We supply running gear to builders of small drill rigs, carriers and work platforms, who bolt their own machine on top.
They ask for a rubber track undercarriage of the 3 tonne class with hydraulic travel drives, delivered without engine, hoses or controls.

1. Volume: 300 a year.
2. The complete machine weighs up to 3,000 kg. Of that, 2,300 kg stands on the undercarriage.
3. At most 1,600 mm wide and 2,150 mm long. The mounting faces lie at most 400 mm above the ground.
4. At least 160 mm of ground clearance over the middle 700 mm between the tracks.
5. Mean ground pressure of at most 45 kPa on soft ground at full weight.
6. It climbs a 30 degree slope and can still steer there. It travels at 3.9 km/h on the level.
7. The customer's machine gives each side 35 L/min at 220 bar through G1/2 hoses. It also has a 20 to 40 bar control line and a drain to tank below 3 bar, both G1/4.
8. It stands on 30 degrees without oil pressure, and holds by itself when the oil is cut off.
9. The customer's frame has eight M16 bolts in two rows, 420 mm apart across the machine. In each row they sit 276 and 464 mm ahead of and behind the pattern's centre.
10. It works in mud and grit, and survives 30 mm stones carried round inside a track.
11. Users set the tension and change tracks in the field with the hand tools of a service van. Spare tracks must be on the open market.
12. Works cost: at most 5,500 euros each. Our trade is hydraulic travel drives. Frames are welded by hand in one bay, and dedicated tooling may cost 40,000 euros in all.

The designer's answer:

**Ground pressure, pull and a fixed oil flow**

I start with the track, because it sets every other size. At 3,000 kg a pair of 260 mm tracks on 1,391 mm of ground gives 29,430 / (2 × 0.26 × 1.391) = 41 kPa. A 230 mm track of the same length gives 46 kPa and fails. It could be longer, but resistance to turning grows with length. I take a catalogue size, 260 × 52.5 × 80, since our own mould would eat the tooling money. The sprocket has 27 teeth, so the cords run at 225.6 mm radius and one turn moves the machine 1,417 mm.

Steering on the slope is the worst pull. Each track carries half the downhill force, 7.4 kN, and about 0.6 kN of rolling resistance. With a friction of 0.7, slewing adds 0.7 × 25.5 × 1.391 / 4 / 1.16 = 5.35 kN. That makes 13.3 kN, or 3,000 N m at the sprocket.

The host offers 35 L/min at 220 bar, which is 12.8 kW a side. At 3.9 km/h and 85% efficiency that leaves 10 kN, less than the slope asks. So the drive needs two displacements.

A slow motor straight on the sprocket is the simple alternative. For 3,000 N m it needs 857 cm³ a turn, which gives 3.5 km/h at best, and its brake would have to hold the full sprocket torque. I choose a fast axial piston motor with a planetary gearbox, which is also our trade.

**Motor, brake and gears round one spindle**

Nine 16 mm pistons on a 60 mm circle, with the swash plate at 15 degrees, displace 29 cm³ a turn. That gives 102 N m at 220 bar. At 9 degrees they displace 17 cm³. The control line moves a small spool, which sends line pressure to a piston that tips the plate.

The gearbox has two stages and a ratio of 43.6, so the sprocket gets 102 × 43.6 × 0.85 ≈ 3,770 N m. Both stages run in the same ring of 89 teeth, cut in the turning drum. Two different rings would need a second broach, and the cost aim decides against that. The ring is the drum's narrowest bore, so the broach passes right through. The second planets don't turn with a carrier. They run on posts in one piece with the fixed housing, which saves a carrier and its spline.

The motor sits inside that housing and the drum turns round it on two 150 × 190 mm angular contact bearings. The sprocket's plane falls within the pair, so the track's pull has almost no overhang.

The brake belongs on the motor's cylinder block. On 30 degrees each sprocket must hold 1,660 N m, which is only 38 N m there. Nine springs of 150 N press five lined discs. With ten faces, 47.5 mm mean radius and a friction of 0.12 they hold about 77 N m. Travel pressure lifts the brake. When the oil is cut, a 0.5 mm orifice bleeds it and the springs apply it. A counterbalance spool in the valve block keeps the machine from running away downhill.

**Keeping the track on**

Three bottom rollers a side ride on the tops of the guide horns, with a rib between them. At rest each carries about 4.9 kN. If a rock puts a whole side on one roller, its two bronze bushes bear 14,700 / (2 × 35 × 33) = 6.4 MPa of the 25 or so that slow, oiled bronze takes, so a fourth roller isn't needed. There is no top roller either. At only 1 kN of tension the upper run sags 54 mm, and when it is taut its horns run 113 mm above the frame.

Reversing at 3,000 N m pulls the idler back with 2 × 13.3 = 26.6 kN. The recoil spring is therefore preset to 30 kN (64 mm at 468 N/mm) and gives way by 38 mm for a stone. A softer preload would let the track slacken in reverse. A grease cylinder inside the spring sets the tension. Drawn back 55 mm, it frees 110 mm of track, so that the horns can be levered the 44 mm over the sprocket's teeth, a few at a time.

Rollers, idlers and drums run in oil behind floating metal face seals. A rubber lip would run directly in the grit.

**A frame that is welded by hand**

Each track frame is a box of two folded 8 mm S355 plates, 200 mm wide. Two 150 × 4 mm square tubes join them. With the machine standing on one beam, the bending is 11.3 kN × 385 mm, or about 40 MPa. Walls of 6 mm would see 29 MPa, but weigh 16 kg more. On two opposite track ends, one beam end takes (11.3 + 14.7 × 695 / 370) / 2 = 19.5 kN, or 70 MPa against a yield of 355. The depth is there for twist and for weld length. A 200 mm tube with the same top would leave 134 mm of clearance, which is too little. The beams' top walls run on over the side plates' flanges, so the load also rests on steel and not only on a weld.

Hand welding moves things. Both motor seats are therefore faced, bored and drilled after welding, on one axis. Shims take up the width at the rollers.

At 300 a year the plates are laser-cut and need no press tools. Sprocket, idler wheel and drum are sand cast in 42CrMo4, the motor housing and valve block in ductile iron. They need draft, and stock where they are machined. Cores make the valve block's curved oil ways. Shafts, pins, motor pistons and spools are turned, hardened and ground, and external gears are hobbed. Tracks, rolling bearings, seals, relief cartridges, plugs and screws are bought.

**Hoses, assembly and service**

All ports are in the valve blocks' front faces, toward the middle of the machine and at least 35 mm apart. No hose passes a track. There is no wiring.

The frame is welded, machined and painted first. Rollers go in from below. The drives are built on the bench and bolted to the frame, then the sprockets to the drums. Idler, spring and cylinder slide in from the front as one unit, and then the track is levered on. In service, two M8 bolts open a side cover to the grease nipple, and two plugs in each gearbox cover serve its oil.

**Check against the list**

1. Volume: not shown. The processes suit 300 a year, but the welding hours per frame must be worked out for the one bay.
2. Weight: missed. I budgeted 670 kg, but the pieces as drawn come to about 737 kg. With 2,300 kg on top that is 3,037 kg, and oil and weld metal add about 7 kg, so the undercarriage must lose 44 kg. Side plates of 6 mm and end plates of 12 mm save about 20 + 7 = 27 kg; the rest must come out of the motor brackets, idler wheels and sprockets, and the stress at the fork's root must then be worked out again.
3. Size: met, within 1,600 mm, 2,150 mm and 400 mm. Width is 1,428 mm over the drums, which stand 4 mm proud of each track. Length is 1,914 mm, and about 40 mm more on a stretched track. The pads lie at 344 mm.
4. Clearance: met, 184 mm under the beams against 160. Outside the middle 700 mm the drives' brackets hang lower, down to 84 mm in a 20 mm strip beside each track.
5. Ground pressure: met, 41 kPa at 3,000 kg against 45.
6. Slope and speed: a tight turn on 30 degrees is missed at a friction of 0.7, the speed is in doubt, the rest is to be tested. 3,770 N m stands against 3,000, if the 85% holds. Grip ends first: with a friction of 0.7 one track holds 0.7 × 25.5 / 2 = 8.9 kN of the 13.3 kN that this turn takes, so it needs ground that the lugs bite into. Climbing straight takes 8.0 kN, which leaves only wide curves, and a stronger drive wouldn't help. Are wide curves enough for you there? The speed is 3.97 km/h before leakage, so under 2% may be lost. The brake's bleed alone takes about 1%, so the swash plate's second angle must go from 9 to 8.5 degrees, for 4.2 km/h before leakage.
7. Oil supply: met, with G1/2 and G1/4 ports, and a shift spool that needs 10 of the control line's 20 bar.
8. Holding: to be tested. The springs give 3,350 N m against 1,660, but with the worst drag of the piston's seals I estimate 2,380. If the oiled linings grip with 0.10 instead of 0.12, 1,980 is left. Four discs would then leave only 1,580, and the machine would roll. The half second it takes to apply is also an estimate.
9. Bolt pattern: met, with 17.5 mm holes 2 × (195 + 15) = 420 mm apart, and 370 ∓ 94 = 276 and 464 mm from the centre.
10. Mud and stones: to be tested. A single 30 mm stone pushes the idler back by less than its own thickness, within the 38 mm of recoil. Several at once, and the seals' life, need a trial.
11. Field service: the track is a catalogue size and grease sets its tension, so those are met. Levering it on with 110 mm of slack is to be tested.
12. Cost and tooling: not costed. The shared ring, posts in one piece with the housing, bought track and laser-cut plates serve them, but parts, labour, patterns, core boxes and broach must be priced against 5,500 and 40,000 euros before release.

Three weak spots remain. The recoil spring sees 780 MPa at its stop, close to the 800 or so that a hot-coiled, preset spring may see seldom; a gentler one would be far longer. Its maker must confirm this stress before I release it. Reversing at full relief pressure pulls 33 kN, so the idler then gives about 7 mm. If the sprocket skips in the trial, the host's pressure in reverse must be limited to about 195 bar. The root of the idler's fork sees an estimated 140 MPa in a hard turn, and up to 140 × 8 / 6 = 187 MPa with 6 mm side plates, which needs a strain test on the lighter frame.

The model that follows still carries the 44 kg too many and has the 9 degree angle. I won't release it for production until both are put right. I also need your answer about the curves first.

design.py (build123d, millimetres) builds the pieces and their assembly, and ends with product, the parts list, where each made piece names the folder of its shop programs. Its other words: bodies: what moves as one, the first standing still; joins: how the copies of a body hold; joints: a tree, each at 0 in the pose drawn; stops: copies that meet at the end of a range; loops: pins that close a linkage; couples: gears, screws, belts and cables; followers: pushed along until they touch; rolls: how it runs on the floor; springs: their two ends; order: each copy with the way it comes from, and how far; show: about six seconds of the product at work; along: threaded on before the wire is fixed; carries: the load of its use; yearly: how many are made in a year; spec: the ratings, loads, sizes and flows of such a product; drives: what moves each axis; tools: tool points with their payload. Part 1 of 4:

FILE: design.py
"""Rubber track undercarriage, 3 tonne class: a welded ladder frame, two hydraulic travel drives, idlers with grease tensioners, six rollers."""

from collections import namedtuple
from functools import cache
from math import acos, cos, degrees, pi, radians, sin, tan

from build123d import *


# A drilled hole: tap is (major diameter, pitch, depth), seat a counterbore (diameter, depth), sink a countersink's diameter.
Drilling = namedtuple("Drilling", "at along d depth tap ream seat sink flat", defaults=(None, False, None, None, False))
Gear = namedtuple("Gear", "module teeth shift")
UP, DOWN, AHEAD, BACK = (0, 0, 1), (0, 0, -1), (0, 1, 0), (0, -1, 0)
DRILL_POINT, LEAD_IN, REAM_STOCK, REAM_RUN_ON = 118, 0.5, 0.3, 1
PRESS, SLIP = 0.04, 0.05  # on the shaft's diameter
RING_PRESS, LIGHT_PRESS = 0.03, 0.012  # a bearing's outer ring: in an N6 seat if it turns or only its fit holds it, else in a K6 seat
M4, M5, M6, M8, M10, M12, M16 = (4, 0.7), (5, 0.8), (6, 1), (8, 1.25), (10, 1.5), (12, 1.75), (16, 2)
M8_FINE, M10_FINE, M16_FINE, M18_FINE, M20_FINE, M24_FINE = (8, 1), (10, 1), (16, 1.5), (18, 1.5), (20, 1.5), (24, 2)
G_QUARTER, G_HALF = (13.157, 1.337), (20.955, 1.814)  # ISO 228 G1/4 and G1/2
O_CORD, O_GROOVE, O_DEPTH, O_SLIDING_DEPTH = 3, 4, 2.4, 2.6  # ISO 3601 grooves for a 3 mm cord, at rest and sliding
BACKED_GROOVE, BACKUP_T = 5.5, 1.4  # the same cord with a backup ring on its unpressed side
THIN_CORD, THIN_GROOVE, THIN_DEPTH = 2, 3, 1.5


def polar(radius, angle):
    return radius * cos(radians(angle)), radius * sin(radians(angle))


def circle_of(radius, count, first=0):
    return [polar(radius, first + k * 360 / count) for k in range(count)]


def tapped(at, along, thread, depth, drilled=None, **more):
    """A tapped hole; unless said otherwise the drill goes three pitches deeper than the thread."""
    major, pitch = thread
    return Drilling(at, along, round((major - pitch) * 20) / 20, drilled or depth + 3 * pitch, (major, pitch, depth), **more)


# ---- Track 260 x 52.5 x 80; heights are measured outward from the cords
GAUGE, TRACK_WIDTH, PITCH, LINKS, SPROCKET_TEETH = 1160, 260, 52.5, 80, 27
CORD_R = SPROCKET_TEETH * PITCH / (2 * pi)
CENTRES = (LINKS - SPROCKET_TEETH) * PITCH / 2
LUG_TOP, CARCASS_OUT, CARCASS_IN, HORN_TOP, EDGE_IN = 36, 12, -16, -38, -2
CARCASS_FLAT, EDGE_BREAK = 140, 3
LUG_CROWN = [(32, -26), (46, -26), (58, -12), (106, 4), (106, 31), (58, 15), (46, 19), (32, 19)]
LUG_FOOT = [(20, -37), (51, -37), (63, -23), (127, -2), (127, 49), (60, 27), (48, 31), (20, 31)]
LUG_ROOT, LUG_FOOT_R, LUG_CROWN_R = 7, 12, 8  # each lug's nose is rounded
HORN_X, HORN_FOOT, HORN_CROWN, HORN_ROOT = 29, (27, 42), (18, 32), -14
# Between the horns the core bars cross a channel; their round noses seat in the sprocket's roots, and its teeth stand in the pockets between them
POCKET_WIDTH, POCKET_TOP, BAR_NOSE_R, BAR_FLANK, BAR_SUNK, BAR_EMBEDDED = 30, 8, 12, 15, 0.1, 2
WINDOW_WIDTH, WINDOW_LENGTH, WINDOW_FLOOR = 37, 60, 3
SEAM_WIDTH, SEAM_HIGH = 2, 1.5  # the mould parts across the tread at each window
AXLE_Z, DRIVE_Y = CORD_R + LUG_TOP, -720
IDLER_Y = DRIVE_Y + CENTRES

# ---- Frame
FRAME_WIDTH, FRAME_BOTTOM, FRAME_TOP, FRAME_REAR, FRAME_FRONT = 200, 92, 330, -445, 765
SIDE_T, SIDE_BEND, SIDE_FLANGE, NOSE_LENGTH, NOSE_RISE = 8, 12, 45, 145, 50
FRAME_INSIDE = FRAME_WIDTH - 2 * SIDE_T
STRIP_WIDTH, STRIP_T, STRIP_FRONT, STRAP_Y, STRAP_LENGTH = 156, 6, 345, 372, 20
END_INBOARD, END_CORNER = 150, 18
END_T = 20
END_ARCH_INBOARD, END_ARCH_LAND, END_ARCH_CORNER = (44, 48), 6, 8  # the arch's inboard flank is steep, and leaves a land for the motor rim's weld
END_RIB_LENGTH, END_RIB_T = 55, 10  # level with the arch's crown, it takes the motor plate's foot into both side plates
BEAM, BEAM_WALL, BEAM_CORNER, BEAM_Y = 150, 4, 8, 370
# A beam's ends are coped over the side plates' bends; its top wall lies on their flanges, between the top strips and 2 mm lower.
BEAM_LENGTH, BEAM_TOP = GAUGE - STRIP_WIDTH, FRAME_TOP + BEAM_WALL
PAD_WIDTH, PAD_LENGTH, PAD_T, PAD_X, PAD_CORNER = 90, 235, 10, 195, 3
PAD_HOLE, PAD_HOLE_OFFSET, PAD_HOLE_SPAN = 17.5, 15, 188  # ISO 273 clearance for M16
RIM_R, RIM_T, RIM_WIDTH, RIM_SLOPE = 165, 8, 100, 26
MOTOR_PLATE_T, MOTOR_SEAT_D, MOTOR_SEAT_DEPTH = 20, 246, 3  # seat and pilot are cut after welding
TIE_WIDTH, TIE_T, TIE_LENGTH, TIE_Y = 25, 8, 208, 160
TIE_ARCH, TIE_DEPTH, TIE_CROWN, TIE_SPAN = 116, 22, 100, 160  # the arch clears the horns by 42 mm
TIE_PLATE_LENGTH, TIE_PLATE_T, TIE_PLATE_Y, TIE_PLATE_Z = 80, 8, 335, 188  # shuts the fork's root, abreast of the front beam
DIAPHRAGM_T, DIAPHRAGM_Y, DIAPHRAGM_NOTCH_Z, DIAPHRAGM_CORNER = 20, 382, 135, 20  # its notch clears the idler's rib, drawn back and recoiled
CHEEK_ANGLE, CHEEK_LENGTH = (30, 60, 5), 350  # EN 10056 angle; with rail and side plate it makes each cheek of the fork a box
COVER_LENGTH, COVER_HEIGHT, COVER_T, COVER_CORNER, COVER_Y, COVER_Z, COVER_SCREW_SPAN = 245, 150, 4, 15, -55, 235, 204
ACCESS_LENGTH, ACCESS_HEIGHT, ACCESS_CORNER, ACCESS_POST = 182, 100, 12, 37  # the post in the opening carries the bulkhead
RAIL_WIDTH, RAIL_T, RAIL_LENGTH, RAIL_GAP, RAIL_Y = 35, 12, 520, 62, 495  # they run back past the fork's root, as its ribs
BULKHEAD_T, BULKHEAD_BOTTOM, BULKHEAD_CORNER = 25, 192, 16

# ---- Bottom roller; z lies along its shaft
ROLLER_SPACING, ROLLER_BOLT_HOLE = 6 * PITCH, 17
ROLLER_TREAD, ROLLER_RIB, ROLLER_HALF, ROLLER_BORE = 90, 120, 50, 42
RIB_FOOT, RIB_CROWN = 14, 11  # half widths of the ribs that run between the horns
ROLLER_Z = LUG_TOP - HORN_TOP + ROLLER_TREAD / 2
ROLLER_JOURNAL, ROLLER_CHAMBER_HALF, ROLLER_END = 35, 10, 32
ROLLER_SEAL_BORE, ROLLER_SEAL_SEAT, ROLLER_SEAL_DEPTH, ROLLER_SEAL_GAP = 52, 68, 9, 1
BUSH_FLANGE, BUSH_FLANGE_T, BUSH_GROOVE, ROLLER_CHAMBER = 50, 3, (3, 1), 64  # the chamber holds 45 cm3 of oil
# Side thrust goes from the wheel through a bush's flange into the boss of a collar, which the frame backs: 17 MPa on a roller's flange at 14 kN
THRUST_PLAY, BOSS_CLEAR = 0.2, 0.5
COLLAR_D, COLLAR_LENGTH, COLLAR_NECK = 80, 20, 48
ROLLER_SHIM, BUSH_PRESS, COLLAR_PRESS, JOURNAL_PLAY = (17, 50, 0.5), 0.05, 0.06, 0.15  # shims under shaft and collar take up the welded frame's width
ROLLER_SHAFT_HALF = FRAME_INSIDE / 2 - ROLLER_SHIM[2]
ROLLER_SEAL_Z = ROLLER_HALF - ROLLER_SEAL_DEPTH
COLLAR_Z = ROLLER_HALF + ROLLER_SEAL_GAP
COLLAR_SEAT = COLLAR_Z + ROLLER_SEAL_DEPTH
FILLER_LENGTH, ROLLER_FILLER_DEPTH = 8, 35  # DIN 906 plugs; a roller's lies under its outer bolt
ROLLER_SHAFT_HOLES = [
    tapped((0, 0, ROLLER_SHAFT_HALF), DOWN, M16, 28),
    tapped((0, 0, -ROLLER_SHAFT_HALF), UP, M16, 28),
    tapped((0, 0, ROLLER_SHAFT_HALF), DOWN, M10_FINE, ROLLER_FILLER_DEPTH + FILLER_LENGTH + 2, ROLLER_SHAFT_HALF + 1),
    Drilling((ROLLER_JOURNAL / 2, 0, 3), (-1, 0, 0), 4, ROLLER_JOURNAL / 2)]

# ---- Idler; z lies along its shaft, y ahead
IDLER_TREAD_R, IDLER_RIB_R, IDLER_RIM_R, IDLER_HALF = CORD_R + HORN_TOP, 206, 172, 35
IDLER_WEB, IDLER_HUB, IDLER_HUB_HALF, IDLER_FILLET, CAST_DRAFT = 10, 100, 40, 6, 2
IDLER_JOURNAL, IDLER_BORE, IDLER_CHAMBER_HALF, IDLER_CHAMBER = 40, 48, 8, 70  # the bushes bear 23 MPa at the end of the recoil
IDLER_BUSH_FLANGE, IDLER_SEAL_BORE, IDLER_SEAL_SEAT, IDLER_COLLAR_D, IDLER_SLEEVE = 56, 58, 74, 86, 46
IDLER_END, IDLER_SHAFT_HALF, IDLER_RING_Z, IDLER_PIN, IDLER_PIN_Z, IDLER_DUCT_Y = 36, 88, 56, 10, 72, 10.5
IDLER_SEAL_Z, IDLER_COLLAR_Z = IDLER_HUB_HALF - ROLLER_SEAL_DEPTH, IDLER_HUB_HALF + ROLLER_SEAL_GAP
IDLER_COLLAR_SEAT = IDLER_COLLAR_Z + ROLLER_SEAL_DEPTH
GUIDE_HEIGHT, GUIDE_IN, GUIDE_OUT, GUIDE_FRONT, GUIDE_REAR, GUIDE_BREAK = 60, 54, 90, 40, -130, 5
WELD_RELIEF = 6  # on the edges that slide past the rails' fillet welds
YOKE_T, YOKE_ARM, YOKE_TIP, YOKE_THROAT, YOKE_BAR, YOKE_FILLET = 50, 16, -60, -285, 30, 12
YOKE_SCREW_Y, YOKE_SCREW_SEAT = (-78, -110), (26, 17)
YOKE_BACK = YOKE_THROAT - YOKE_BAR
IDLER_SHAFT_HOLES = [
    tapped((0, IDLER_DUCT_Y, IDLER_SHAFT_HALF), DOWN, M8_FINE, FILLER_LENGTH + 2, IDLER_SHAFT_HALF - IDLER_CHAMBER_HALF + 3),
    Drilling((0, IDLER_JOURNAL / 2, IDLER_CHAMBER_HALF - 4), BACK, 4, IDLER_JOURNAL / 2 - IDLER_DUCT_Y),
    *[Drilling((IDLER_END / 2, 0, z), (-1, 0, 0), IDLER_PIN, IDLER_END + 1) for z in (IDLER_PIN_Z, -IDLER_PIN_Z)]]
IDLER_COLLAR_HOLES = [Drilling((IDLER_SLEEVE / 2, 0, IDLER_PIN_Z), (-1, 0, 0), IDLER_PIN, IDLER_SLEEVE + 1)]
GUIDE_HOLES = [
    Drilling((GUIDE_HEIGHT / 2, 0, IDLER_PIN_Z), (-1, 0, 0), IDLER_PIN, GUIDE_HEIGHT + 1),
    *[Drilling((0, y, GUIDE_OUT), DOWN, 17.5, GUIDE_OUT - GUIDE_IN + 1, seat=YOKE_SCREW_SEAT) for y in YOKE_SCREW_Y]]

# ---- Tensioner; z points ahead, from the rear face of the grease cylinder
# 468 N/mm; the preload of 30 kN is more than the 26.6 kN of reversing at rated torque; preset, 780 MPa at its stop by EN 13906-1
RECOIL_WIRE, RECOIL_D, RECOIL_SET, RECOIL_FREE, RECOIL_COILS = 25, 125, 314, 378, 8.5
RECOIL, ADJUST = 38, 55
SEAT_D, SEAT_T, SEAT_PILOT, SEAT_PILOT_D, SEAT_BOSS, STUD_HOLE = RECOIL_D, 12, 10, 73, 7, 25
BARREL_D, BARREL_HEAD, BARREL_HEAD_LENGTH, BARREL_DEPTH, STUD_THREAD, STUD_OVER = 68, 80, 14, 148, 44, 33
BARREL_NECK, BARREL_FLOOR, BARREL_CONE = 44, 8, 12  # ahead of its bore the barrel narrows to the recoil's stop
ROD_D, ROD_ENGAGED, ROD_COLLAR, ROD_COLLAR_T, ROD_SPIGOT, ROD_SPIGOT_LENGTH = 40, 90, 66, 10, 30, BULKHEAD_T + 6
ROD_DOWEL, ROD_DOWEL_X, ROD_NOTCH = (8, 16), 25, 10  # holds the rod against the spanner on its valve
WIPER, ROD_SEAL_Z, ROD_CLIP_GROOVE, ROD_DUCT = (40, 48, 6), 74, 28.6, 12
GREASE_VALVE_OUT, NIPPLE_BODY, NIPPLE_STEM, NIPPLE_REACH = 17, 11, 5.5, 14  # DIN 71412 C, turned toward the access cover
SPRING_Z = BARREL_HEAD_LENGTH + SEAT_T
SEAT_Z = SPRING_Z + RECOIL_SET
BARREL_NOSE = SEAT_Z - SEAT_PILOT - RECOIL
COLLAR_EAR, COLLAR_PLAY, COLLAR_FILLET = 56, 1, 4
SEAT_END = SEAT_Z + SEAT_T + SEAT_BOSS
CASTLE_Z = SEAT_END + YOKE_BAR
NUT_PIN, NUT_PIN_LENGTH, NUT_PIN_Z = 5, 36, CASTLE_Z + 22.5  # DIN 1481 in a DIN 935 nut
CYLINDER_Y = IDLER_Y + YOKE_THROAT - CASTLE_Z
ROD_SHOULDER = -ADJUST - ROD_COLLAR_T
ROD_END = ROD_SHOULDER - ROD_SPIGOT_LENGTH
BULKHEAD_Y = CYLINDER_Y + ROD_SHOULDER
CYLINDER_HOLES = [Drilling((0, M24_FINE[0] / 2, NUT_PIN_Z), BACK, NUT_PIN, M24_FINE[0] + 1)]
ROD_HOLES = [tapped((0, 0, ROD_END), UP, M16_FINE, 15), Drilling((0, 0, ROD_END), UP, ROD_DUCT, 95), Drilling((0, 0, ROD_ENGAGED), DOWN, ROD_DUCT, 95),
             Drilling((ROD_DOWEL_X, 0, ROD_SHOULDER), UP, ROD_DOWEL[0], ROD_COLLAR_T + 1, ream=True)]
YOKE_HOLES = [
    Drilling((0, YOKE_BACK, 0), AHEAD, STUD_HOLE, YOKE_BAR + 1),
    *[tapped((0, y, way * GUIDE_IN), (0, 0, -way), M16, YOKE_ARM + 4, YOKE_ARM + 8) for y in YOKE_SCREW_Y for way in (1, -1)]]

# ---- Travel drive; z points outward from the track's middle, y ahead
BLOCK_END, BLOCK_FLANGE, DRUM_END = -190, -118, 134
JOINT_Z, MOUNT_Z, HOUSING_FACE, DRUM_Z, SPINDLE_END = -92, -50, -25, -23, 41
MOTOR_PLATE_Z = MOUNT_Z + MOTOR_SEAT_DEPTH - MOTOR_PLATE_T
MOTOR_PILOT, MOTOR_FLANGE, MOTOR_PCD, BOLTS, FIRST_BOLT = 190, 240, 216, 9, 270
DRUM_D, DRUM_PILOT, DRUM_PILOT_END, DRUM_FLANGE, SPROCKET_PCD = 208, 210, 12, 264, 238
SPROCKET_HUB, SPROCKET_WEB, SPROCKET_RIM, SPROCKET_RIM_R, SPROCKET_HUB_D = 16, 11, 26, 192, 274
TOOTH_TIP_R, TOOTH_TIP, TOOTH_BASE = 232, 15, 27
FACE_SEAL_BORE, FACE_SEAL_SEAT, FACE_SEAL_DEPTH = 166, 196, 9
# ISO 15 size 71830; a snap ring lies between the outer rings, and a spacer, chosen for the preload, between the inner ones
MAIN_BEARING, MAIN_BEARING_Z, MAIN_SHOULDER, MAIN_CLIP_T, MAIN_CLIP_GROOVE, MAIN_SPACER_D = (150, 190, 20), -13, 156, 3, 194, 160
MAIN_CLIP_Z = MAIN_BEARING_Z + MAIN_BEARING[2]
OUTER_BEARING_Z = MAIN_CLIP_Z + MAIN_CLIP_T
RING_NUT_Z = OUTER_BEARING_Z + MAIN_BEARING[2]
RING_NUT_THREAD, RING_NUT_D, RING_NUT_T, RING_NUT_SLOT, RING_NUT_SLOTS = (148, 1.5), 170, 10, 10, 4
NUT_LOCKS, NUT_LOCK_PCD, NUT_LOCK_LENGTH = 4, 159, 10  # set screws that bear on the solid stack of inner rings and jam the nut's thread

# Gearing: the ring turns, and the second planets run on posts of the housing; ratio 43.6
SUN_1, PLANET_1, SUN_2, PLANET_2, RING = Gear(2, 13, 0.3), Gear(2, 38, -0.3), Gear(2, 19, 0.3), Gear(2, 35, -0.3), Gear(2, 89, -0.3)
MOTOR_SPLINE, SUN_SPLINE, BACKLASH, SPLINE_PLAY = Gear(1.5, 16, 0), Gear(1, 16, 0), 0.15, 0.1
PLANETS_1, PLANETS_2 = 3, 4
ORBIT_1, ORBIT_2 = SUN_1.module * (SUN_1.teeth + PLANET_1.teeth) / 2, SUN_2.module * (SUN_2.teeth + PLANET_2.teeth) / 2
RING_BORE, RING_START, RING_END, RING_RELIEF = RING.module * (RING.teeth - 2 + 2 * RING.shift) + 0.4, 42, 114, 184
HK2512, PLANET_WASHER, PLANET_PLAY, PIN_SEAT = (25, 32, 12), (25, 42, 1), 0.2, 22  # DIN 618
HK4020, POST_RACE, POST_WASHER, POST_FILLET, FIRST_POST = (40, 47, 20), (35, 40, 40), (38.1, 55.6, 1.6), 1.5, 45
POST_D = POST_RACE[0] + PRESS / 2
CARRIER_1_D, CARRIER_1_T, CARRIER_1_Z, CARRIER_1_RECESS = 136, 10, 89, 57  # the recess has room for the lugs of the spread circlip, DIN 471 42
# The carrier's hub reaches through the second thrust plate; its hardened spline bears 55 MPa at rated torque, on three teeth in four
CARRIER_HUB_D, CARRIER_HUB_Z, CARRIER_HUB_END = 58, 83.5, 96
THRUST_PLATE_T, THRUST_PLATE_RIM, THRUST_PLATE_BORE = 4, 13, CARRIER_HUB_D + 4
STAGE_1_Z, PIN_1_LENGTH = CARRIER_1_Z + CARRIER_1_T, PLANET_WASHER[2] + HK2512[2] + 2 * PLANET_PLAY
PLANET_2_WIDTH, POST_END = POST_RACE[2], SPINDLE_END + POST_WASHER[2] + POST_RACE[2] + 2 * PLANET_PLAY
SUN_2_SPLINE, SUN_2_GROOVE, SUN_2_CLIP_T, SUN_2_END, SUN_2_BORE = 42, 39.5, 1.75, 99.5, 18.5  # DIN 471 42
SUN_1_Z, SUN_1_END, SUN_SHANK, SUN_NECK, SUN_NECK_END, SOCKET_DEPTH = 99.7, 113.2, 18.4, 13.2, 54, 17
LID_D, LID_Z, LID_T, LID_CROWN, LID_FACE, LID_BOSS, LID_DIMPLE = 190, 119, 10, 178, 133, 20, (40, 1)
LID_MOUTH, SEAL_LEAD_ANGLE = 191.6, 20  # the O-ring passes the mouth and the clip's groove unsqueezed, and a cone then leads it in (ISO 3601-2)
CLIP_WIDTH, LID_CLIP_T, LID_CLIP_GROOVE = 5, 3, 195  # closed to the drum's mouth, the ring passes the cover's crown by 1.8 mm a side
OIL_PLUG_SPAN, OIL_PLUG_SEAT, OIL_PLUG_HEAD = 146, 27, 4

# Motor: nine pistons of 16 mm on 60 mm at 15 degrees give 29 cm3 a turn, at 9 degrees 17
PISTONS, PISTON_D, PISTON_PCD, PISTON_LENGTH, PISTON_HOLLOW, PISTON_DEPTH, PISTON_PLAY = 9, 16, 60, 36, 10, 26, 0.03
PISTON_BALL, PISTON_LIP, PISTON_LIP_D, PISTON_SHOULDER, OIL_HOLE, BALL_Z = 12, 3.5, 12.5, -1, 2, -37  # measured from the ball's centre, which is BALL_Z on average
SLIPPER_HIGH, SLIPPER_D, SLIPPER_FLANGE_Z, SLIPPER_POCKET, SLIPPER_COLLAR, SLIPPER_COLLAR_Z, SLIPPER_NECK, SLIPPER_FLAT = 15, 19.5, 12, (13, 0.5), 14.5, 8, 7, 5
RETAINER_D, RETAINER_T, RETAINER_PCD, RETAINER_HOLE = 84, 3, 61, 16.5
BALL_GUIDE_R, BALL_GUIDE_D, BALL_GUIDE_FRONT, WAVE_SPRING = 22, 43, 16.5, (35, 42, 7)  # 200 N keep the slippers and the cylinder block on their plates
SWASH_ANGLE, SWASH_SHIFT, SWASH_D, SWASH_TOP_D, SWASH_TOP, SWASH_BORE, SWASH_RECESS = 15, 6, 92, 88, -35, 32, (44, 8)
SWASH_EYE, SWASH_EYE_Y = (38, 4), 2.2  # room for the ball guide, inside the slippers' path at both angles
PIVOT_BALL, PIVOT_X, PIVOT_Y = 12, 33, -16  # 6 mm behind the pistons' thrust, which holds the first speed
CASE_D, CASE_FLOOR, SHAFT_BEARING_Z, SHAFT_SEAL_Z, SHAFT_WAY = 98, 0, 1, 18, 31
# The ball bearing locates the shaft and lasts 3300 h at rated torque; the tail floats in its needles
B6205, NK2016, SHAFT_SEAL, TAIL_BEARING_Z = (25, 52, 15), (20, 28, 16), (25, 40, 7), -104
TAIL_FLOOR, TAIL_PLAY = TAIL_BEARING_Z - 2, 0.7
SHAFT_NECK, SHAFT_COLLAR, SHAFT_COLLAR_Z, SPLINE_START, SPLINE_END, SHAFT_TAPER = 20, 31, -1, -76, -22, 5  # the hob runs out over the necks
VALVE_PLATE_D, VALVE_PLATE_T, KIDNEY, KIDNEY_ARC, VALVE_PIN, VALVE_PIN_AT = 85, 5, 7, 150, (3, 10), polar(39, -60)
VALVE_LAND, VALVE_RELIEF = 2, 0.6  # the oil under these lands lifts 94% of what presses the cylinder block on
# Two webs, sunk below the running face, tie each kidney's walls together; a groove in the valve block feeds the three windows
KIDNEY_WINDOWS, KIDNEY_WINDOW, KIDNEY_WINDOW_ARC, WEB_SUNK, FEED_ARC, FEED_DEPTH = 3, 6, 36, 1.5, 100, 6
VENT, VENT_Y = (4, 1.5), 20  # a groove in the valve plate's back, and two holes, drain the room inside its lands
ROTOR_D, ROTOR_END, ROTOR_BORE_DEPTH, LOBE_PCD, LOBE_D, LOBE_LENGTH = 82, -41, 41, 84, 8, 44
HUB_D, HUB_END, HUB_SPLINE, ROTOR_RELIEF = 34, -28, 18, 28.5  # the spline is centred on the pistons' side force
ROTOR_Z = JOINT_Z + VALVE_PLATE_T
# In the second speed 18 mm of the speed piston stay guided, and its crown bears 4.2 mm off its axis
SPEED_Y, SPEED_D, SPEED_LENGTH, SPEED_DEPTH, SPEED_DOME, SPEED_POCKET = 38.5, 19, 24, 28, 40, 11
SPEED_WIRE, SPEED_SPRING_D, SPEED_SPRING_FREE, SPEED_COILS = 0.8, 9, 25, 6
# Brake: nine springs of 150 N on five lined wet discs hold 77 N m, and 55 against the worst drag of the seals, where 3 t ask 38 on 30 degrees; 6 to 8.4 bar lift it
BRAKE_BIG, BRAKE_SMALL, BRAKE_PACK, BRAKE_BORE, BRAKE_DISC_T, BRAKE_PLATE_T, BRAKE_LIFT = 132, 120, 108, 86, 2, 1.5, 1
BRAKE_STEP_Z, BRAKE_PACK_Z, BRAKE_FLOOR, BRAKE_DISCS, EAR_D, EARS = -77, -64, -44.5, 5, 10, 4
BRAKE_SPRINGS, BRAKE_SPRING_PCD, BRAKE_WIRE, BRAKE_SPRING_D, BRAKE_SPRING_SET, BRAKE_SPRING_FREE, BRAKE_COILS = 9, 100, 1.6, 9, 18, 23, 5.5
BRAKE_PAIR = BRAKE_DISC_T + BRAKE_PLATE_T
BRAKE_NOSE = BRAKE_FLOOR - BRAKE_DISCS * BRAKE_PAIR - BRAKE_PLATE_T
BRAKE_SEAL_Z, BRAKE_FEED_Z, BRAKE_RECESS = (-85, -72.5), -78, (122, 2)  # the recess keeps the drains open when the brake is lifted
# The whole line pressure stands between the piston's O-rings, so each has a backup ring on its far side
BRAKE_GROOVE_Z = (BRAKE_SEAL_Z[0] + O_GROOVE / 2 - BACKED_GROOVE, BRAKE_SEAL_Z[1] - O_GROOVE / 2)
# Valve block: a sand casting, which passes through the motor plate's pilot with its caps and cartridges in place
BLOCK_LENGTH, BLOCK_WIDTH, BLOCK_END_R, BLOCK_REAR_CORNER, BLOCK_FRONT_CORNER, BLOCK_RIM = 180, 100, 200, 18, 22, MOTOR_PILOT - 0.5
BLOCK_DRAFT, BLOCK_EDGE, BLOCK_FILLET, BOSS_EDGE, BOSS_SADDLE = 1.5, 6, 3, 2.5, 6
BLOCK_STOCK, BLOCK_RIM_STOCK, BLOCK_PARTING = 2.5, 3, -104
RELIEF_BOSS_D, RELIEF_BOSS_REACH, BRAKE_BOSS_D, BRAKE_BOSS_REACH, PORT_BOSS_D, PORT_BOSS_REACH = 40, 74, 24, 57, 35, 56
# Each plug, cap, cartridge and fitting seals on a spot face; these are measured from the drive's axis
CAP_FACE, PORT_FACE, DRAIN_FACE, RELIEF_FACE, BRAKE_FACE, SPOT_APPROACH = 87, 52, 48, 72, 54, 5
BLOCK_SCREWS, BLOCK_SCREW_SEAT = [(x, y) for x in (56, -56) for y in (62, -62)], (18, 8)
BLOCK_DOWELS, BLOCK_DOWEL, DOWEL_DEPTH, DOWEL_SLOT, JOINT_SEAL_D = [(78, 20), (-78, 20)], (8, 16), 9, 11, 141
DUCT, FLANGE_GALLERY, GALLERY, FINE_DUCT, PLUG_LENGTH = 8, 7, 6, 5, 6  # oil ways and their expander plugs
RELIEF_X, RELIEF_Z, RELIEF_BODY, RELIEF_HEAD, RELIEF_NOSE = 25, -136, (31, 8), (22, 6), RELIEF_FACE + 14
SPOOL_Z, PORT_X, MOTOR_PORT_X = -166, 19, PISTON_PCD / 2
CORED_WAY, CORED_BEND, LINK_Y = 12, 10, 33  # a cored way leads from each working port round to its cartridge
DRAIN_X, DRAIN_Y, DRAIN_Z = 52, 26, RELIEF_Z  # two case drains, of which the upper one is used
# The spool leaves its washers' seats at 6.5 bar, feeds the brake from 1.5 mm (8.3 bar), meters the return through two notches from 2 mm (8.9 bar)
# and opens it all round from 5 mm (12.5 bar); at its stop 5.3 mm of land still seal the motor line from the pilot chamber
SPOOL_D, SPOOL_NECK, SPOOL_LAND, SPOOL_TAIL, SPOOL_TRAVEL, SPOOL_WASHER, BRAKE_LAP, RETURN_LAP = 16, 11, 46, 10, 6, (10.5, 20, 2), 1.5, 2
NOTCH_WIDTH, NOTCH_LENGTH, NOTCH_DEPTH, DAMPER_BORE, DAMPER_LENGTH = 3, 3, 2, 0.5, 6  # an orifice in each tail slows the stroke to a quarter of a second
RING_GALLERY, BALANCING_GROOVE, SPOOL_BALANCING = (20, 8.5), (1, 0.5), (36.5, 39)  # each port's pressure stands all round the spool
RING_GALLERY_X = (-MOTOR_PORT_X, -PORT_X, 0, PORT_X, MOTOR_PORT_X)
NOTCH_TIP = MOTOR_PORT_X - RING_GALLERY[1] / 2 - RETURN_LAP
SPOOL_GROOVE = (RING_GALLERY[1] / 2 + BRAKE_LAP, NOTCH_TIP - NOTCH_LENGTH)
SPOOL_WIRE, SPOOL_SPRING_D, SPOOL_SPRING_FREE, SPOOL_COILS = 2.8, 21.5, 30.5, 4  # 132 to 275 N, 350 to 730 MPa; its ends are ground, and 2.2 mm stay between its coils
CAP_SCREW, CAP_HEAD, CAP_KEY, CAP_THREAD = (24, 1.5), (29, 4), 12, 14  # DIN 908
SPOOL_STOP = CAP_FACE - CAP_THREAD
SPOOL_HALF, SPOOL_SPRING_Z = SPOOL_STOP - SPOOL_TRAVEL, SPOOL_LAND + SPOOL_WASHER[2]
BRAKE_WAY, BRAKE_RISER_Y, FLANGE_CROSS_Z, BLEED = (0, -78), -41, -102.5, 0.5  # the bleed lets the brake fall in half a second
SPEED_WAY, SPEED_RISER, SPEED_RISER_Y, SPEED_CROSS_Z, SPEED_FEED_Z, WAY_SEAL = (0, 78), 7, 61.5, -40, 22.5, (10, THIN_DEPTH)
# The shift spool lies along y. 10 bar of pilot oil turn the speed piston's port from the case to the feed, which two checks take from the higher motor line
SHIFT_D, SHIFT_NECK, SHIFT_TAIL, SHIFT_TRAVEL, SHIFT_STOP, SHIFT_LAND, SHIFT_FLOOR = 10, 7, 5.5, 4, 31.5, -16, -30
SHIFT_PISTON_Y, SHIFT_CASE_Y, SHIFT_FEED_Y, SHIFT_GROOVES, SHIFT_BALANCING, SHIFT_ORIFICE = 20, 8, -5.5, ((-0.5, 8), (17.5, 26.5)), (-10, -6), 1
SHIFT_CASE_BALANCING = SHIFT_CASE_Y + SHIFT_TRAVEL - BALANCING_GROOVE[0] / 2  # in second speed this groove leads the case's pressure all round the middle land
SHIFT_WIRE, SHIFT_SPRING_D, SHIFT_SPRING_FREE, SHIFT_COILS = 1.2, 9, 18.5, 5
CHECK_X, CHECK_LENGTH, CHECK_NOSE, CHECK_BORE = 7, 10, (7.4, 1.5), 3  # each check's nose stands on the flat floor of its seat, behind a screw plug
STOP_SCREW_LENGTH, SHIFT_PLUG_LENGTH = 8, 5
TAG, TAG_Y, PORT_PLUG_COLLAR, PORT_PLUG_HEAD, SMALL_PLUG_HEAD = (70, 28, 1), 30, (26, 4), (19, 8), (18, 3)

POSTS, PIVOTS = circle_of(ORBIT_2, PLANETS_2, FIRST_POST), [(PIVOT_X, PIVOT_Y, CASE_FLOOR), (-PIVOT_X, PIVOT_Y, CASE_FLOOR)]
MOTOR_BOLTS, SPROCKET_BOLTS = circle_of(MOTOR_PCD / 2, BOLTS, FIRST_BOLT), circle_of(SPROCKET_PCD / 2, BOLTS, FIRST_BOLT)
PISTON_PLACES, LOBES = circle_of(PISTON_PCD / 2, PISTONS, 90), circle_of(LOBE_PCD / 2, PISTONS, 270)
EAR_PLACES, BRAKE_SPRING_PLACES = circle_of(BRAKE_PACK / 2, EARS, 45), circle_of(BRAKE_SPRING_PCD / 2, BRAKE_SPRINGS)
HOUSING_HOLES = [
    *[tapped((*p, JOINT_Z), UP, M10, 20) for p in BLOCK_SCREWS],
    *[Drilling((*p, JOINT_Z), UP, BLOCK_DOWEL[0], BLOCK_DOWEL[1] / 2, ream=True) for p in BLOCK_DOWELS],
    Drilling((0, SPEED_Y, CASE_FLOOR), UP, SPEED_D, SPEED_DEPTH - REAM_RUN_ON, ream=True, sink=SPEED_D + 0.6, flat=True),
    Drilling((*BRAKE_WAY, JOINT_Z), UP, GALLERY, BRAKE_FEED_Z - JOINT_Z + 3, seat=WAY_SEAL),
    Drilling((*SPEED_WAY, JOINT_Z), UP, GALLERY, SPEED_CROSS_Z - JOINT_Z + 1, seat=WAY_SEAL),
    *[tapped((*p, MOUNT_Z), UP, M12, HOUSING_FACE - MOUNT_Z + 4, HOUSING_FACE - MOUNT_Z + 8) for p in MOTOR_BOLTS],
    *[tapped((*p, POST_END), DOWN, M5, 10) for p in POSTS]]
HOUSING_RISER = Drilling((0, SPEED_RISER_Y, SPINDLE_END), DOWN, SPEED_RISER, SPINDLE_END - SPEED_CROSS_Z + 1)
HOUSING_GALLERIES = [
    Drilling((0, MOTOR_FLANGE / 2, SPEED_CROSS_Z), BACK, GALLERY, MOTOR_FLANGE / 2 - SPEED_RISER_Y),
    Drilling((0, MAIN_BEARING[0] / 2, SPEED_FEED_Z), BACK, GALLERY, MAIN_BEARING[0] / 2 - SPEED_Y),
    Drilling((0, -MOTOR_PILOT / 2, BRAKE_FEED_Z), AHEAD, GALLERY, (MOTOR_PILOT - BRAKE_BIG) / 2 + 2)]
SHIFT_FEEDS = [tapped((way * CAP_FACE, SHIFT_FEED_Y, RELIEF_Z), (-way, 0, 0), M10_FINE, FILLER_LENGTH + 2, CAP_FACE - RELIEF_X) for way in (1, -1)]
CHECK_SEATS = [Drilling(h.at, h.along, DUCT, CAP_FACE - CHECK_X - REAM_RUN_ON, ream=True, flat=True) for h in SHIFT_FEEDS]
CHECK_OUTLETS = [Drilling((way * CHECK_X, SHIFT_FEED_Y, RELIEF_Z), (-way, 0, 0), FINE_DUCT, CHECK_X - 2) for way in (1, -1)]
BRAKE_DUCT = Drilling((0, -BRAKE_FACE, SPOOL_Z), AHEAD, DUCT, BRAKE_FACE - 2)
BRAKE_RISER = Drilling((0, BRAKE_RISER_Y, JOINT_Z), DOWN, DUCT, JOINT_Z - SPOOL_Z - 1)
SHIFT_RISER = Drilling((0, SHIFT_PISTON_Y, JOINT_Z), DOWN, FINE_DUCT, JOINT_Z - RELIEF_Z)
FLANGE_GALLERIES = [
    Drilling((0, -MOTOR_PILOT / 2, FLANGE_CROSS_Z), AHEAD, FLANGE_GALLERY, MOTOR_PILOT / 2 + BRAKE_RISER_Y),
    Drilling((0, MOTOR_PILOT / 2, FLANGE_CROSS_Z), BACK, FLANGE_GALLERY, MOTOR_PILOT / 2 - SHIFT_PISTON_Y - 1)]
PILOT_PORT = tapped((0, PORT_FACE, RELIEF_Z), BACK, G_QUARTER, 18.4, PORT_FACE - SHIFT_STOP, flat=True)
DRAIN_PORTS = [tapped((way * DRAIN_X, DRAIN_FACE, DRAIN_Z), BACK, G_QUARTER, 14, DRAIN_FACE - DRAIN_Y + 1) for way in (1, -1)]
WORKING_PORTS = [tapped((way * PORT_X, PORT_FACE, SPOOL_Z), BACK, G_HALF, 15, 18) for way in (1, -1)]
RELIEF_PORTS = [tapped((way * RELIEF_X, -RELIEF_FACE, RELIEF_Z), AHEAD, M20_FINE, 16.5) for way in (1, -1)]
CAP_PORTS = [tapped((way * CAP_FACE, 0, SPOOL_Z), (-way, 0, 0), CAP_SCREW, CAP_THREAD + 2.5, CAP_FACE - SPOOL_LAND, flat=True) for way in (1, -1)]


def spot_faces(holes, d):
    """Flat seats, sunk into the cast skin down to the mouths of these holes."""
    return [Drilling(tuple(Vector(h.at) - Vector(h.along) * SPOT_APPROACH), h.along, d, SPOT_APPROACH, flat=True) for h in holes]


SPOT_FACES = [
    *[Drilling((*p, BLOCK_FLANGE - BLOCK_FILLET), UP, BLOCK_SCREW_SEAT[0], BLOCK_SCREW_SEAT[1] + BLOCK_FILLET, flat=True) for p in BLOCK_SCREWS],
    *spot_faces(WORKING_PORTS, PORT_PLUG_COLLAR[0] + 2), *spot_faces([PILOT_PORT, *DRAIN_PORTS], SMALL_PLUG_HEAD[0] + 2), *spot_faces(RELIEF_PORTS, RELIEF_BODY[0] + 1),
    *spot_faces(CAP_PORTS, CAP_HEAD[0] + 1), *spot_faces([*SHIFT_FEEDS, BRAKE_DUCT], 2 * DUCT)]
BLOCK_HOLES = [
    *[Drilling((*p, JOINT_Z), DOWN, 11, JOINT_Z - BLOCK_FLANGE - BLOCK_SCREW_SEAT[1] + 1) for p in BLOCK_SCREWS],
    Drilling((*BLOCK_DOWELS[0], JOINT_Z), DOWN, BLOCK_DOWEL[0], DOWEL_DEPTH, ream=True),
    Drilling((*VALVE_PIN_AT, JOINT_Z), DOWN, VALVE_PIN[0], VALVE_PIN[1] - VALVE_PLATE_T + 1, ream=True),
    *[Drilling((way * MOTOR_PORT_X, 0, JOINT_Z), DOWN, DUCT, JOINT_Z - SPOOL_Z) for way in (1, -1)],
    BRAKE_DUCT, *SHIFT_FEEDS, *CHECK_SEATS, BRAKE_RISER, SHIFT_RISER, *FLANGE_GALLERIES,
    *[Drilling((*p, JOINT_Z), DOWN, FINE_DUCT, JOINT_Z - FLANGE_CROSS_Z) for p in (BRAKE_WAY, SPEED_WAY)],
    Drilling((0, SHIFT_CASE_Y, TAIL_FLOOR), DOWN, 4, TAIL_FLOOR - RELIEF_Z),
    Drilling((0, -VENT_Y, JOINT_Z), DOWN, FINE_DUCT, JOINT_Z - RELIEF_Z),
    *[Drilling((way * DRAIN_X, DRAIN_Y, JOINT_Z), DOWN, DUCT, JOINT_Z - DRAIN_Z) for way in (1, -1)],
    *WORKING_PORTS, *[Drilling(h.at, BACK, DUCT, PORT_FACE - 2) for h in WORKING_PORTS],
    *DRAIN_PORTS, PILOT_PORT, Drilling(PILOT_PORT.at, BACK, SHIFT_D, PORT_FACE - SHIFT_FLOOR - REAM_RUN_ON, ream=True, flat=True),
    *RELIEF_PORTS, *[Drilling(h.at, AHEAD, 16, RELIEF_NOSE + 2, ream=True) for h in RELIEF_PORTS],
    *CAP_PORTS, Drilling(CAP_PORTS[0].at, (-1, 0, 0), SPOOL_D, CAP_FACE + SPOOL_LAND + 3, ream=True)]
DRUM_HOLES = [tapped((*p, DRUM_Z), UP, M12, 19, 23) for p in SPROCKET_BOLTS]
SPROCKET_HOLES = [Drilling((*p, -SPROCKET_HUB / 2), UP, 13, SPROCKET_HUB + 1) for p in SPROCKET_BOLTS]
MOTOR_PLATE_HOLES = [Drilling((*p, MOTOR_PLATE_T - MOTOR_SEAT_DEPTH), DOWN, 13, MOTOR_PLATE_T) for p in MOTOR_BOLTS]
LID_HOLES = [tapped((0, way * OIL_PLUG_SPAN / 2, LID_FACE), DOWN, M18_FINE, 18, 21, seat=(OIL_PLUG_SEAT, OIL_PLUG_HEAD)) for way in (1, -1)]
CARRIER_1_HOLES = [Drilling((*p, STAGE_1_Z), DOWN, PIN_SEAT, CARRIER_1_T + 1, ream=True) for p in circle_of(ORBIT_1, PLANETS_1)]
ROTOR_HOLES = [
    *[Drilling((*p, ROTOR_END), DOWN, PISTON_D, ROTOR_BORE_DEPTH, ream=True, flat=True) for p in PISTON_PLACES],
    *[Drilling((*p, ROTOR_END), DOWN, KIDNEY, ROTOR_END - ROTOR_Z + 1) for p in PISTON_PLACES]]
PISTON_HOLES = [Drilling((0, 0, -PISTON_LENGTH), UP, PISTON_HOLLOW, PISTON_DEPTH), Drilling((0, 0, 0), DOWN, OIL_HOLE, PISTON_LENGTH - PISTON_DEPTH)]
RETAINER_HOLES = [Drilling((*p, SLIPPER_FLANGE_Z), DOWN, RETAINER_HOLE, RETAINER_T + 0.5, flat=True) for p in circle_of(RETAINER_PCD / 2, PISTONS, 90)]
VALVE_PLATE_HOLES = [
    Drilling((*VALVE_PIN_AT, JOINT_Z + VALVE_RELIEF), UP, VALVE_PIN[0] + 0.2, VALVE_PLATE_T, sink=VALVE_PIN[0] + 0.2 + 2 * LEAD_IN),
    *[Drilling((0, y, JOINT_Z), UP, VENT[0] - 1, VALVE_PLATE_T + 1) for y in (VENT_Y, -VENT_Y)]]
BRAKE_PISTON_HOLES = [Drilling((*p, JOINT_Z + BRAKE_LIFT), UP, BRAKE_SPRING_D + 0.5, BRAKE_SPRING_SET - BRAKE_LIFT, flat=True) for p in BRAKE_SPRING_PLACES]
SPOOL_HOLES = [
    *[tapped((0, 0, way * SPOOL_HALF), (0, 0, -way), M6, DAMPER_LENGTH + 2, SPOOL_HALF - PORT_X + 2) for way in (1, -1)],
    *[Drilling((SPOOL_NECK / 2, 0, way * PORT_X), (-1, 0, 0), 1.5, SPOOL_NECK / 2) for way in (1, -1)]]
SHIFT_SPOOL_HOLES = [
    tapped((0, 0, SHIFT_STOP), DOWN, M4, SHIFT_PLUG_LENGTH + 2, SHIFT_STOP - SHIFT_GROOVES[0][0] - 3),
    *[Drilling((SHIFT_NECK / 2, 0, sum(span) / 2), (-1, 0, 0), SHIFT_ORIFICE, SHIFT_NECK / 2) for span in SHIFT_GROOVES]]
BALL_PLANE = Plane(Pos(0, 0, BALL_Z) * Rot(SWASH_ANGLE, 0, 0))
SWASH_FACE, STROKE = BALL_PLANE.offset(SLIPPER_HIGH), PISTON_PCD * tan(radians(SWASH_ANGLE))
SWASH_HEEL = Plane(Pos(0, PIVOT_Y, CASE_FLOOR) * Rot(SWASH_SHIFT, 0, 0))


# ---- Sketches and cutters that several pieces share
def chamfered(outline):
    """The (radius, z) corners of a turned outline, which is given as (diameter, z) or (diameter, z, chamfer)."""
    points, corners = [Vector(p[0] / 2, p[1]) for p in outline], []
    for k, (here, given) in enumerate(zip(points, outline)):
        if len(given) > 2:
            corners += [here + (other - here).normalized() * given[2] for other in (points[k - 1], points[(k + 1) % len(points)])]
        else:
            corners.append(here)
    return [(p.X, p.Y) for p in corners]


def half_section(outline):
    with BuildSketch(Plane.XZ) as section:
        with BuildLine():
            Polyline(*chamfered(outline), close=True)
        make_face()
    return section.sketch


def both_ends(half):
    """Points from the middle to +z, and their mirror image before them."""
    return [(p[0], -p[1], *p[2:]) for p in reversed(half)] + half


def groove(d, root, z, width):
    """The four corners of a groove, in rising z."""
    return [(d, z), (root, z), (root, z + width), (d, z + width)]


def seal_lead(wider):
    """The length of a cone that leads an O-ring into its bore, from a mouth that is so much wider."""
    return round(wider / 2 / tan(radians(SEAL_LEAD_ANGLE)), 1)


def ring(bore, outside, width):
    return [(outside, 0), (outside, width), (bore, width), (bore, 0)]


def drilled(holes):
    """What the drills, taps and reamers take away. Threads are plain, at the major diameter."""
    cutters = []
    for h in holes:
        top, wall = 0, []
        if h.seat:
            wall, top = [(h.seat[0], 0), (h.seat[0], h.seat[1])], h.seat[1]
        mouth = h.tap[0] if h.tap else h.d
        sink = h.sink or (mouth + 2 * LEAD_IN if (h.tap or h.ream) and not h.seat else mouth)
        wall += [(sink, top), (mouth, top + (sink - mouth) / 2)] if sink > mouth else [(mouth, top)]
        if h.tap:
            wall += [(mouth, h.tap[2]), (h.d, h.tap[2])]
        wall.append((h.d, h.depth))
        if h.ream:
            wall += [(h.d - REAM_STOCK, h.depth), (h.d - REAM_STOCK, h.depth + REAM_RUN_ON)]
        d, end = wall[-1]
        wall.append((0, end if h.flat else end + d / 2 / tan(radians(DRILL_POINT / 2))))
        with BuildPart() as cutter:
            revolve(half_section([(0, 0), *wall]), Axis.Z)
        cutters.append(Plane(h.at, z_dir=h.along) * cutter.part)
    return cutters


def tip_d(gear):
    return gear.module * (gear.teeth + 2 + 2 * gear.shift)

def root_d(gear):
    return gear.module * (gear.teeth - 2.5 + 2 * gear.shift)


def socket_size(spline):
    """Smallest and largest diameter of the broached hole for a spline."""
    return spline.module * (spline.teeth - 1), tip_d(spline) + spline.module / 3


def half_tooth(gear, r, thinner):
    """Half the angle that a 20 degree involute tooth covers at radius r."""
    pitch_r, alpha = gear.module * gear.teeth / 2, radians(20)
    beta = acos(min(pitch_r * cos(alpha) / r, 1))
    return degrees((gear.module * (pi / 2 + 2 * gear.shift * tan(alpha)) - thinner) / (2 * pitch_r) + tan(alpha) - alpha - tan(beta) + beta)


@cache
def toothed(gear, thinner, low_d=None, high_d=None):
    """Outline of a gear, with a tooth on +x; with its two diameters given, the hole of an inner gear."""
    low, high = (low_d or root_d(gear)) / 2, (high_d or tip_d(gear)) / 2
    start = low if low_d else low + 0.6 * gear.module
    step, middle = 360 / gear.teeth, (start + high) / 2
    foot = half_tooth(gear, start, thinner) + (0 if low_d else degrees(0.25 * gear.module / low))
    with BuildSketch() as outline:
        with BuildLine():
            for at in (k * step for k in range(gear.teeth)):
                for way in (1, -1):
                    ThreePointArc(*[polar(r, at + way * half_tooth(gear, r, thinner)) for r in (start, middle, high)])
                    if not low_d:
                        knee = low + 0.18 * gear.module
                        ThreePointArc(polar(low, at + way * foot), polar(knee, at + way * (foot - degrees(0.19 * gear.module / low))), polar(start, at + way * half_tooth(gear, start, thinner)))
                ThreePointArc(*[polar(high, at + way * half_tooth(gear, high, thinner)) for way in (-1, 0, 1)])
                ThreePointArc(*[polar(low, at + a) for a in (foot, step / 2, step - foot)])
        make_face()
    return outline.sketch


# ---- Frame
def side_outline():
    return [(FRAME_REAR, FRAME_BOTTOM), (FRAME_FRONT - NOSE_LENGTH, FRAME_BOTTOM), (FRAME_FRONT, FRAME_BOTTOM + NOSE_RISE), (FRAME_FRONT, FRAME_TOP), (FRAME_REAR, FRAME_TOP)]


ROLLER_YS = (-ROLLER_SPACING, 0, ROLLER_SPACING)
COVER_SCREWS = [(COVER_Y + way * COVER_SCREW_SPAN / 2, COVER_Z) for way in (1, -1)]
SIDE_HOLES = [tapped((FRAME_WIDTH / 2, *p), (-1, 0, 0), M8, SIDE_T + 3, SIDE_T + 6) for p in COVER_SCREWS]


@cache
def make_left_inner_plate():
    out, inner = FRAME_WIDTH / 2, FRAME_INSIDE / 2
    with BuildPart() as plate:
        with BuildSketch(Plane.XZ.offset(-FRAME_REAR)) as section:
            Polygon((inner, FRAME_BOTTOM), (out, FRAME_BOTTOM), (out, FRAME_TOP), (out - SIDE_FLANGE, FRAME_TOP), (out - SIDE_FLANGE, FRAME_TOP - SIDE_T), (inner, FRAME_TOP - SIDE_T), align=None)
            fillet(section.vertices().sort_by_distance((out, FRAME_TOP))[0], SIDE_BEND + SIDE_T)
            fillet(section.vertices().sort_by_distance((inner, FRAME_TOP - SIDE_T))[0], SIDE_BEND)
        extrude(amount=FRAME_REAR - FRAME_FRONT)
        with BuildSketch(Plane.YZ):
            Polygon(*side_outline(), align=None)
            with Locations(*[(y, ROLLER_Z) for y in ROLLER_YS]):
                Circle(ROLLER_BOLT_HOLE / 2, mode=Mode.SUBTRACT)
        extrude(amount=out, mode=Mode.INTERSECT)
    return plate.part


@cache
def make_right_outer_plate():
    with BuildPart() as plate:
        add(make_left_inner_plate())
        with BuildSketch(Plane.YZ) as openings:
            with Locations((COVER_Y, COVER_Z)):
                Rectangle(ACCESS_LENGTH, ACCESS_HEIGHT)
            with Locations((BULKHEAD_Y - BULKHEAD_T / 2, COVER_Z)):
                Rectangle(ACCESS_POST, ACCESS_HEIGHT, mode=Mode.SUBTRACT)
            fillet(openings.vertices(), ACCESS_CORNER)
        extrude(amount=FRAME_WIDTH, mode=Mode.SUBTRACT)
        add(drilled(SIDE_HOLES), mode=Mode.SUBTRACT)
    return plate.part


def make_right_inner_plate():
    with BuildPart() as plate:
        add(make_left_inner_plate())
        mirror(about=Plane.YZ, mode=Mode.REPLACE)
    return plate.part


def make_left_outer_plate():
    with BuildPart() as plate:
        add(make_right_outer_plate())
        mirror(about=Plane.YZ, mode=Mode.REPLACE)
    return plate.part


def make_top_strip():
    with BuildPart() as strip:
        with BuildSketch():
            Rectangle(STRIP_WIDTH, STRIP_FRONT - FRAME_REAR, align=(Align.CENTER, Align.MIN))
        extrude(amount=STRIP_T)
    return strip.part


def make_cross_strap():
    with BuildPart() as strap:
        with BuildSketch():
            Rectangle(STRAP_LENGTH, STRIP_T)
        extrude(amount=STRIP_WIDTH / 2, both=True)
    return strap.part


def make_end_plate():
    """Closes the track frame's rear, carries the motor bracket, and arches over the horns like the tie bars; x points outward."""
    foot, (crown, flank) = FRAME_BOTTOM - RIM_T, END_ARCH_INBOARD
    with BuildPart() as plate:
        with BuildSketch() as outline:
            with Locations((-END_INBOARD, foot)):
                Rectangle(END_INBOARD + FRAME_WIDTH / 2, FRAME_TOP + STRIP_T - foot, align=Align.MIN)
            fillet(outline.vertices().group_by(Axis.X)[-1], END_CORNER)
            Polygon((TIE_SPAN / 2, foot), (TIE_CROWN / 2, TIE_ARCH), (-crown, TIE_ARCH), (-flank, foot + END_ARCH_LAND), (-TIE_SPAN / 2, foot), align=None, mode=Mode.SUBTRACT)
            fillet(outline.vertices().filter_by(lambda v: abs(v.X) <= TIE_CROWN / 2), END_ARCH_CORNER)
        extrude(amount=END_T / 2, both=True)
    return plate.part


def make_end_rib():
    with BuildPart() as rib:
        with BuildSketch():
            Rectangle(FRAME_INSIDE, END_RIB_LENGTH, align=(Align.CENTER, Align.MIN))
        extrude(amount=END_RIB_T)
    return rib.part


RIM_REACH = FRAME_REAR - END_T - DRIVE_Y


def bracket_outline(radius, square_end=False):
    """Round behind the axle, level below it and sloping above it, out to the end plate; x points down, y ahead."""
    tangent = Vector(polar(radius, 180 - RIM_SLOPE))
    leg = (RIM_REACH - (RIM_R * sin(radians(RIM_SLOPE)) if square_end else tangent.Y)) / cos(radians(RIM_SLOPE))
    return [Vector(radius, RIM_REACH), Vector(radius, 0), Vector(0, -radius), tangent, tangent + Vector(polar(leg, 90 - RIM_SLOPE))]


def make_motor_plate():
    """For the right side; the drive's flange lies in the seat on its top face."""
    with BuildPart() as plate:
        with BuildSketch():
            with BuildLine():
                foot, low, rear, high, head = bracket_outline(RIM_R - RIM_T)
                Polyline(high, head, foot, low)
                ThreePointArc(low, rear, high)
            make_face()
        extrude(amount=MOTOR_PLATE_T)
        with Locations((0, 0, MOTOR_PLATE_T)):
            CounterBoreHole(MOTOR_PILOT / 2, MOTOR_SEAT_D / 2, MOTOR_SEAT_DEPTH)
        chamfer(plate.edges().filter_by(GeomType.CIRCLE).group_by(SortBy.RADIUS)[0].sort_by(Axis.Z)[-1], 2 * LEAD_IN)
        add(drilled(MOTOR_PLATE_HOLES), mode=Mode.SUBTRACT)
    return plate.part


def make_left_motor_plate():
    with BuildPart() as plate:
        add(make_motor_plate())
        mirror(about=Plane.XY, mode=Mode.REPLACE)
    return plate.part


def make_motor_rim():
    with BuildPart() as rim:
        with BuildSketch():
            with BuildLine():
                outer, inner = bracket_outline(RIM_R, True), bracket_outline(RIM_R - RIM_T, True)
                ThreePointArc(*outer[1:4])
                ThreePointArc(*inner[1:4])
                Polyline(outer[1], outer[0], inner[0], inner[1])
                Polyline(outer[3], outer[4], inner[4], inner[3])
            make_face()
        extrude(amount=RIM_WIDTH)
    return rim.part


def make_bulkhead():
    """The grease cylinder's rod stands on it; the origin is the rod's axis."""
    with BuildPart() as plate:
        with BuildSketch() as outline:
            with Locations((0, BULKHEAD_BOTTOM - AXLE_Z)):
                Rectangle(FRAME_INSIDE, FRAME_TOP - SIDE_T - BULKHEAD_BOTTOM, align=(Align.CENTER, Align.MIN))
            chamfer(outline.vertices().group_by(Axis.Y)[-1], BULKHEAD_CORNER)
            Circle((ROD_SPIGOT + 1) / 2, mode=Mode.SUBTRACT)
            with Locations((ROD_DOWEL_X / 2, 0)):
                SlotCenterToCenter(ROD_DOWEL_X, ROD_NOTCH, mode=Mode.SUBTRACT)
        extrude(amount=BULKHEAD_T)
    return plate.part


def make_guide_rail():
    with BuildPart() as rail:
        with BuildSketch():
            Rectangle(RAIL_WIDTH, RAIL_T)
        extrude(amount=RAIL_LENGTH / 2, both=True)
    return rail.part


def make_tie_bar():
    """Its feet lie under the side plates, and it arches over the track's horns; y points up."""
    foot, inner, top = FRAME_BOTTOM - TIE_T, FRAME_INSIDE / 2, TIE_ARCH + TIE_DEPTH
    half = [(TIE_CROWN / 2, TIE_ARCH), (TIE_SPAN / 2, foot), (TIE_LENGTH / 2, foot), (TIE_LENGTH / 2, FRAME_BOTTOM), (inner, FRAME_BOTTOM), (inner, FRAME_BOTTOM + TIE_DEPTH / 2), ((TIE_CROWN + TIE_DEPTH) / 2, top)]
    with BuildPart() as bar:
        with BuildSketch() as outline:
            Polygon(*half, *[(-x, y) for x, y in reversed(half)], align=None)
            fillet(outline.vertices().filter_by(lambda v: v.Y >= TIE_ARCH), TIE_DEPTH)
        extrude(amount=TIE_WIDTH / 2, both=True)
    return bar.part


def make_tie_plate():
    with BuildPart() as plate:
        with BuildSketch():
            Rectangle(FRAME_INSIDE, TIE_PLATE_LENGTH)
        extrude(amount=TIE_PLATE_T)
    return plate.part


RAIL_FOOT, CHEEK_Y = AXLE_Z - RAIL_GAP / 2 - RAIL_T, DIAPHRAGM_Y + DIAPHRAGM_T + CHEEK_LENGTH / 2


def make_fork_diaphragm():
    """Stands across the root of the idler's fork, from the side plates' lower edges up to the rails; y points up."""
    inner = FRAME_INSIDE / 2
    half = [(TIE_CROWN / 2, TIE_ARCH), (TIE_SPAN / 2, FRAME_BOTTOM), (inner, FRAME_BOTTOM), (inner, RAIL_FOOT), (inner - RAIL_WIDTH, RAIL_FOOT)]
    with BuildPart() as plate:
        with BuildSketch() as outline:
            Polygon(*half, (0, DIAPHRAGM_NOTCH_Z), *[(-x, y) for x, y in reversed(half)], align=None)
            fillet(outline.vertices().filter_by(lambda v: abs(v.X) <= TIE_CROWN / 2), DIAPHRAGM_CORNER)
        extrude(amount=DIAPHRAGM_T)
    return plate.part


def make_cheek_angle():
    """Its heel lies on the z axis."""
    width, height, wall = CHEEK_ANGLE
    with BuildPart() as angle:
        with BuildSketch():
            Rectangle(width, wall, align=Align.MIN)
            Rectangle(wall, height, align=Align.MIN)
        extrude(amount=CHEEK_LENGTH / 2, both=True)
    return angle.part


BEAM_HOLES = [Drilling((0, -BEAM / 2, 0), AHEAD, 8, BEAM_WALL + 2)]  # vent and drain underneath


def cope_outline():
    """What an inner side plate takes from the beam's end, in y and z."""
    with BuildSketch() as outline:
        with Locations((BEAM / 2 - BEAM_WALL, (GAUGE - FRAME_WIDTH) / 2)):
            Rectangle(BEAM + SIDE_FLANGE, SIDE_FLANGE, align=(Align.MAX, Align.MIN))
        fillet(outline.vertices().group_by(Axis.Y)[0].sort_by(Axis.X)[-1], SIDE_BEND + SIDE_T)
    return outline.sketch


def make_cross_beam():
    """EN 10219 square tube 150 x 4."""
    with BuildPart() as beam:
        with BuildSketch():
            RectangleRounded(BEAM, BEAM, BEAM_CORNER)
            RectangleRounded(BEAM - 2 * BEAM_WALL, BEAM - 2 * BEAM_WALL, BEAM_CORNER - BEAM_WALL, mode=Mode.SUBTRACT)
        extrude(amount=BEAM_LENGTH / 2, both=True)
        for turn in (0, 180):
            extrude(Rot(0, turn, 0) * (Plane.YZ * cope_outline()), BEAM, both=True, mode=Mode.SUBTRACT)
        add(drilled(BEAM_HOLES), mode=Mode.SUBTRACT)
    return beam.part
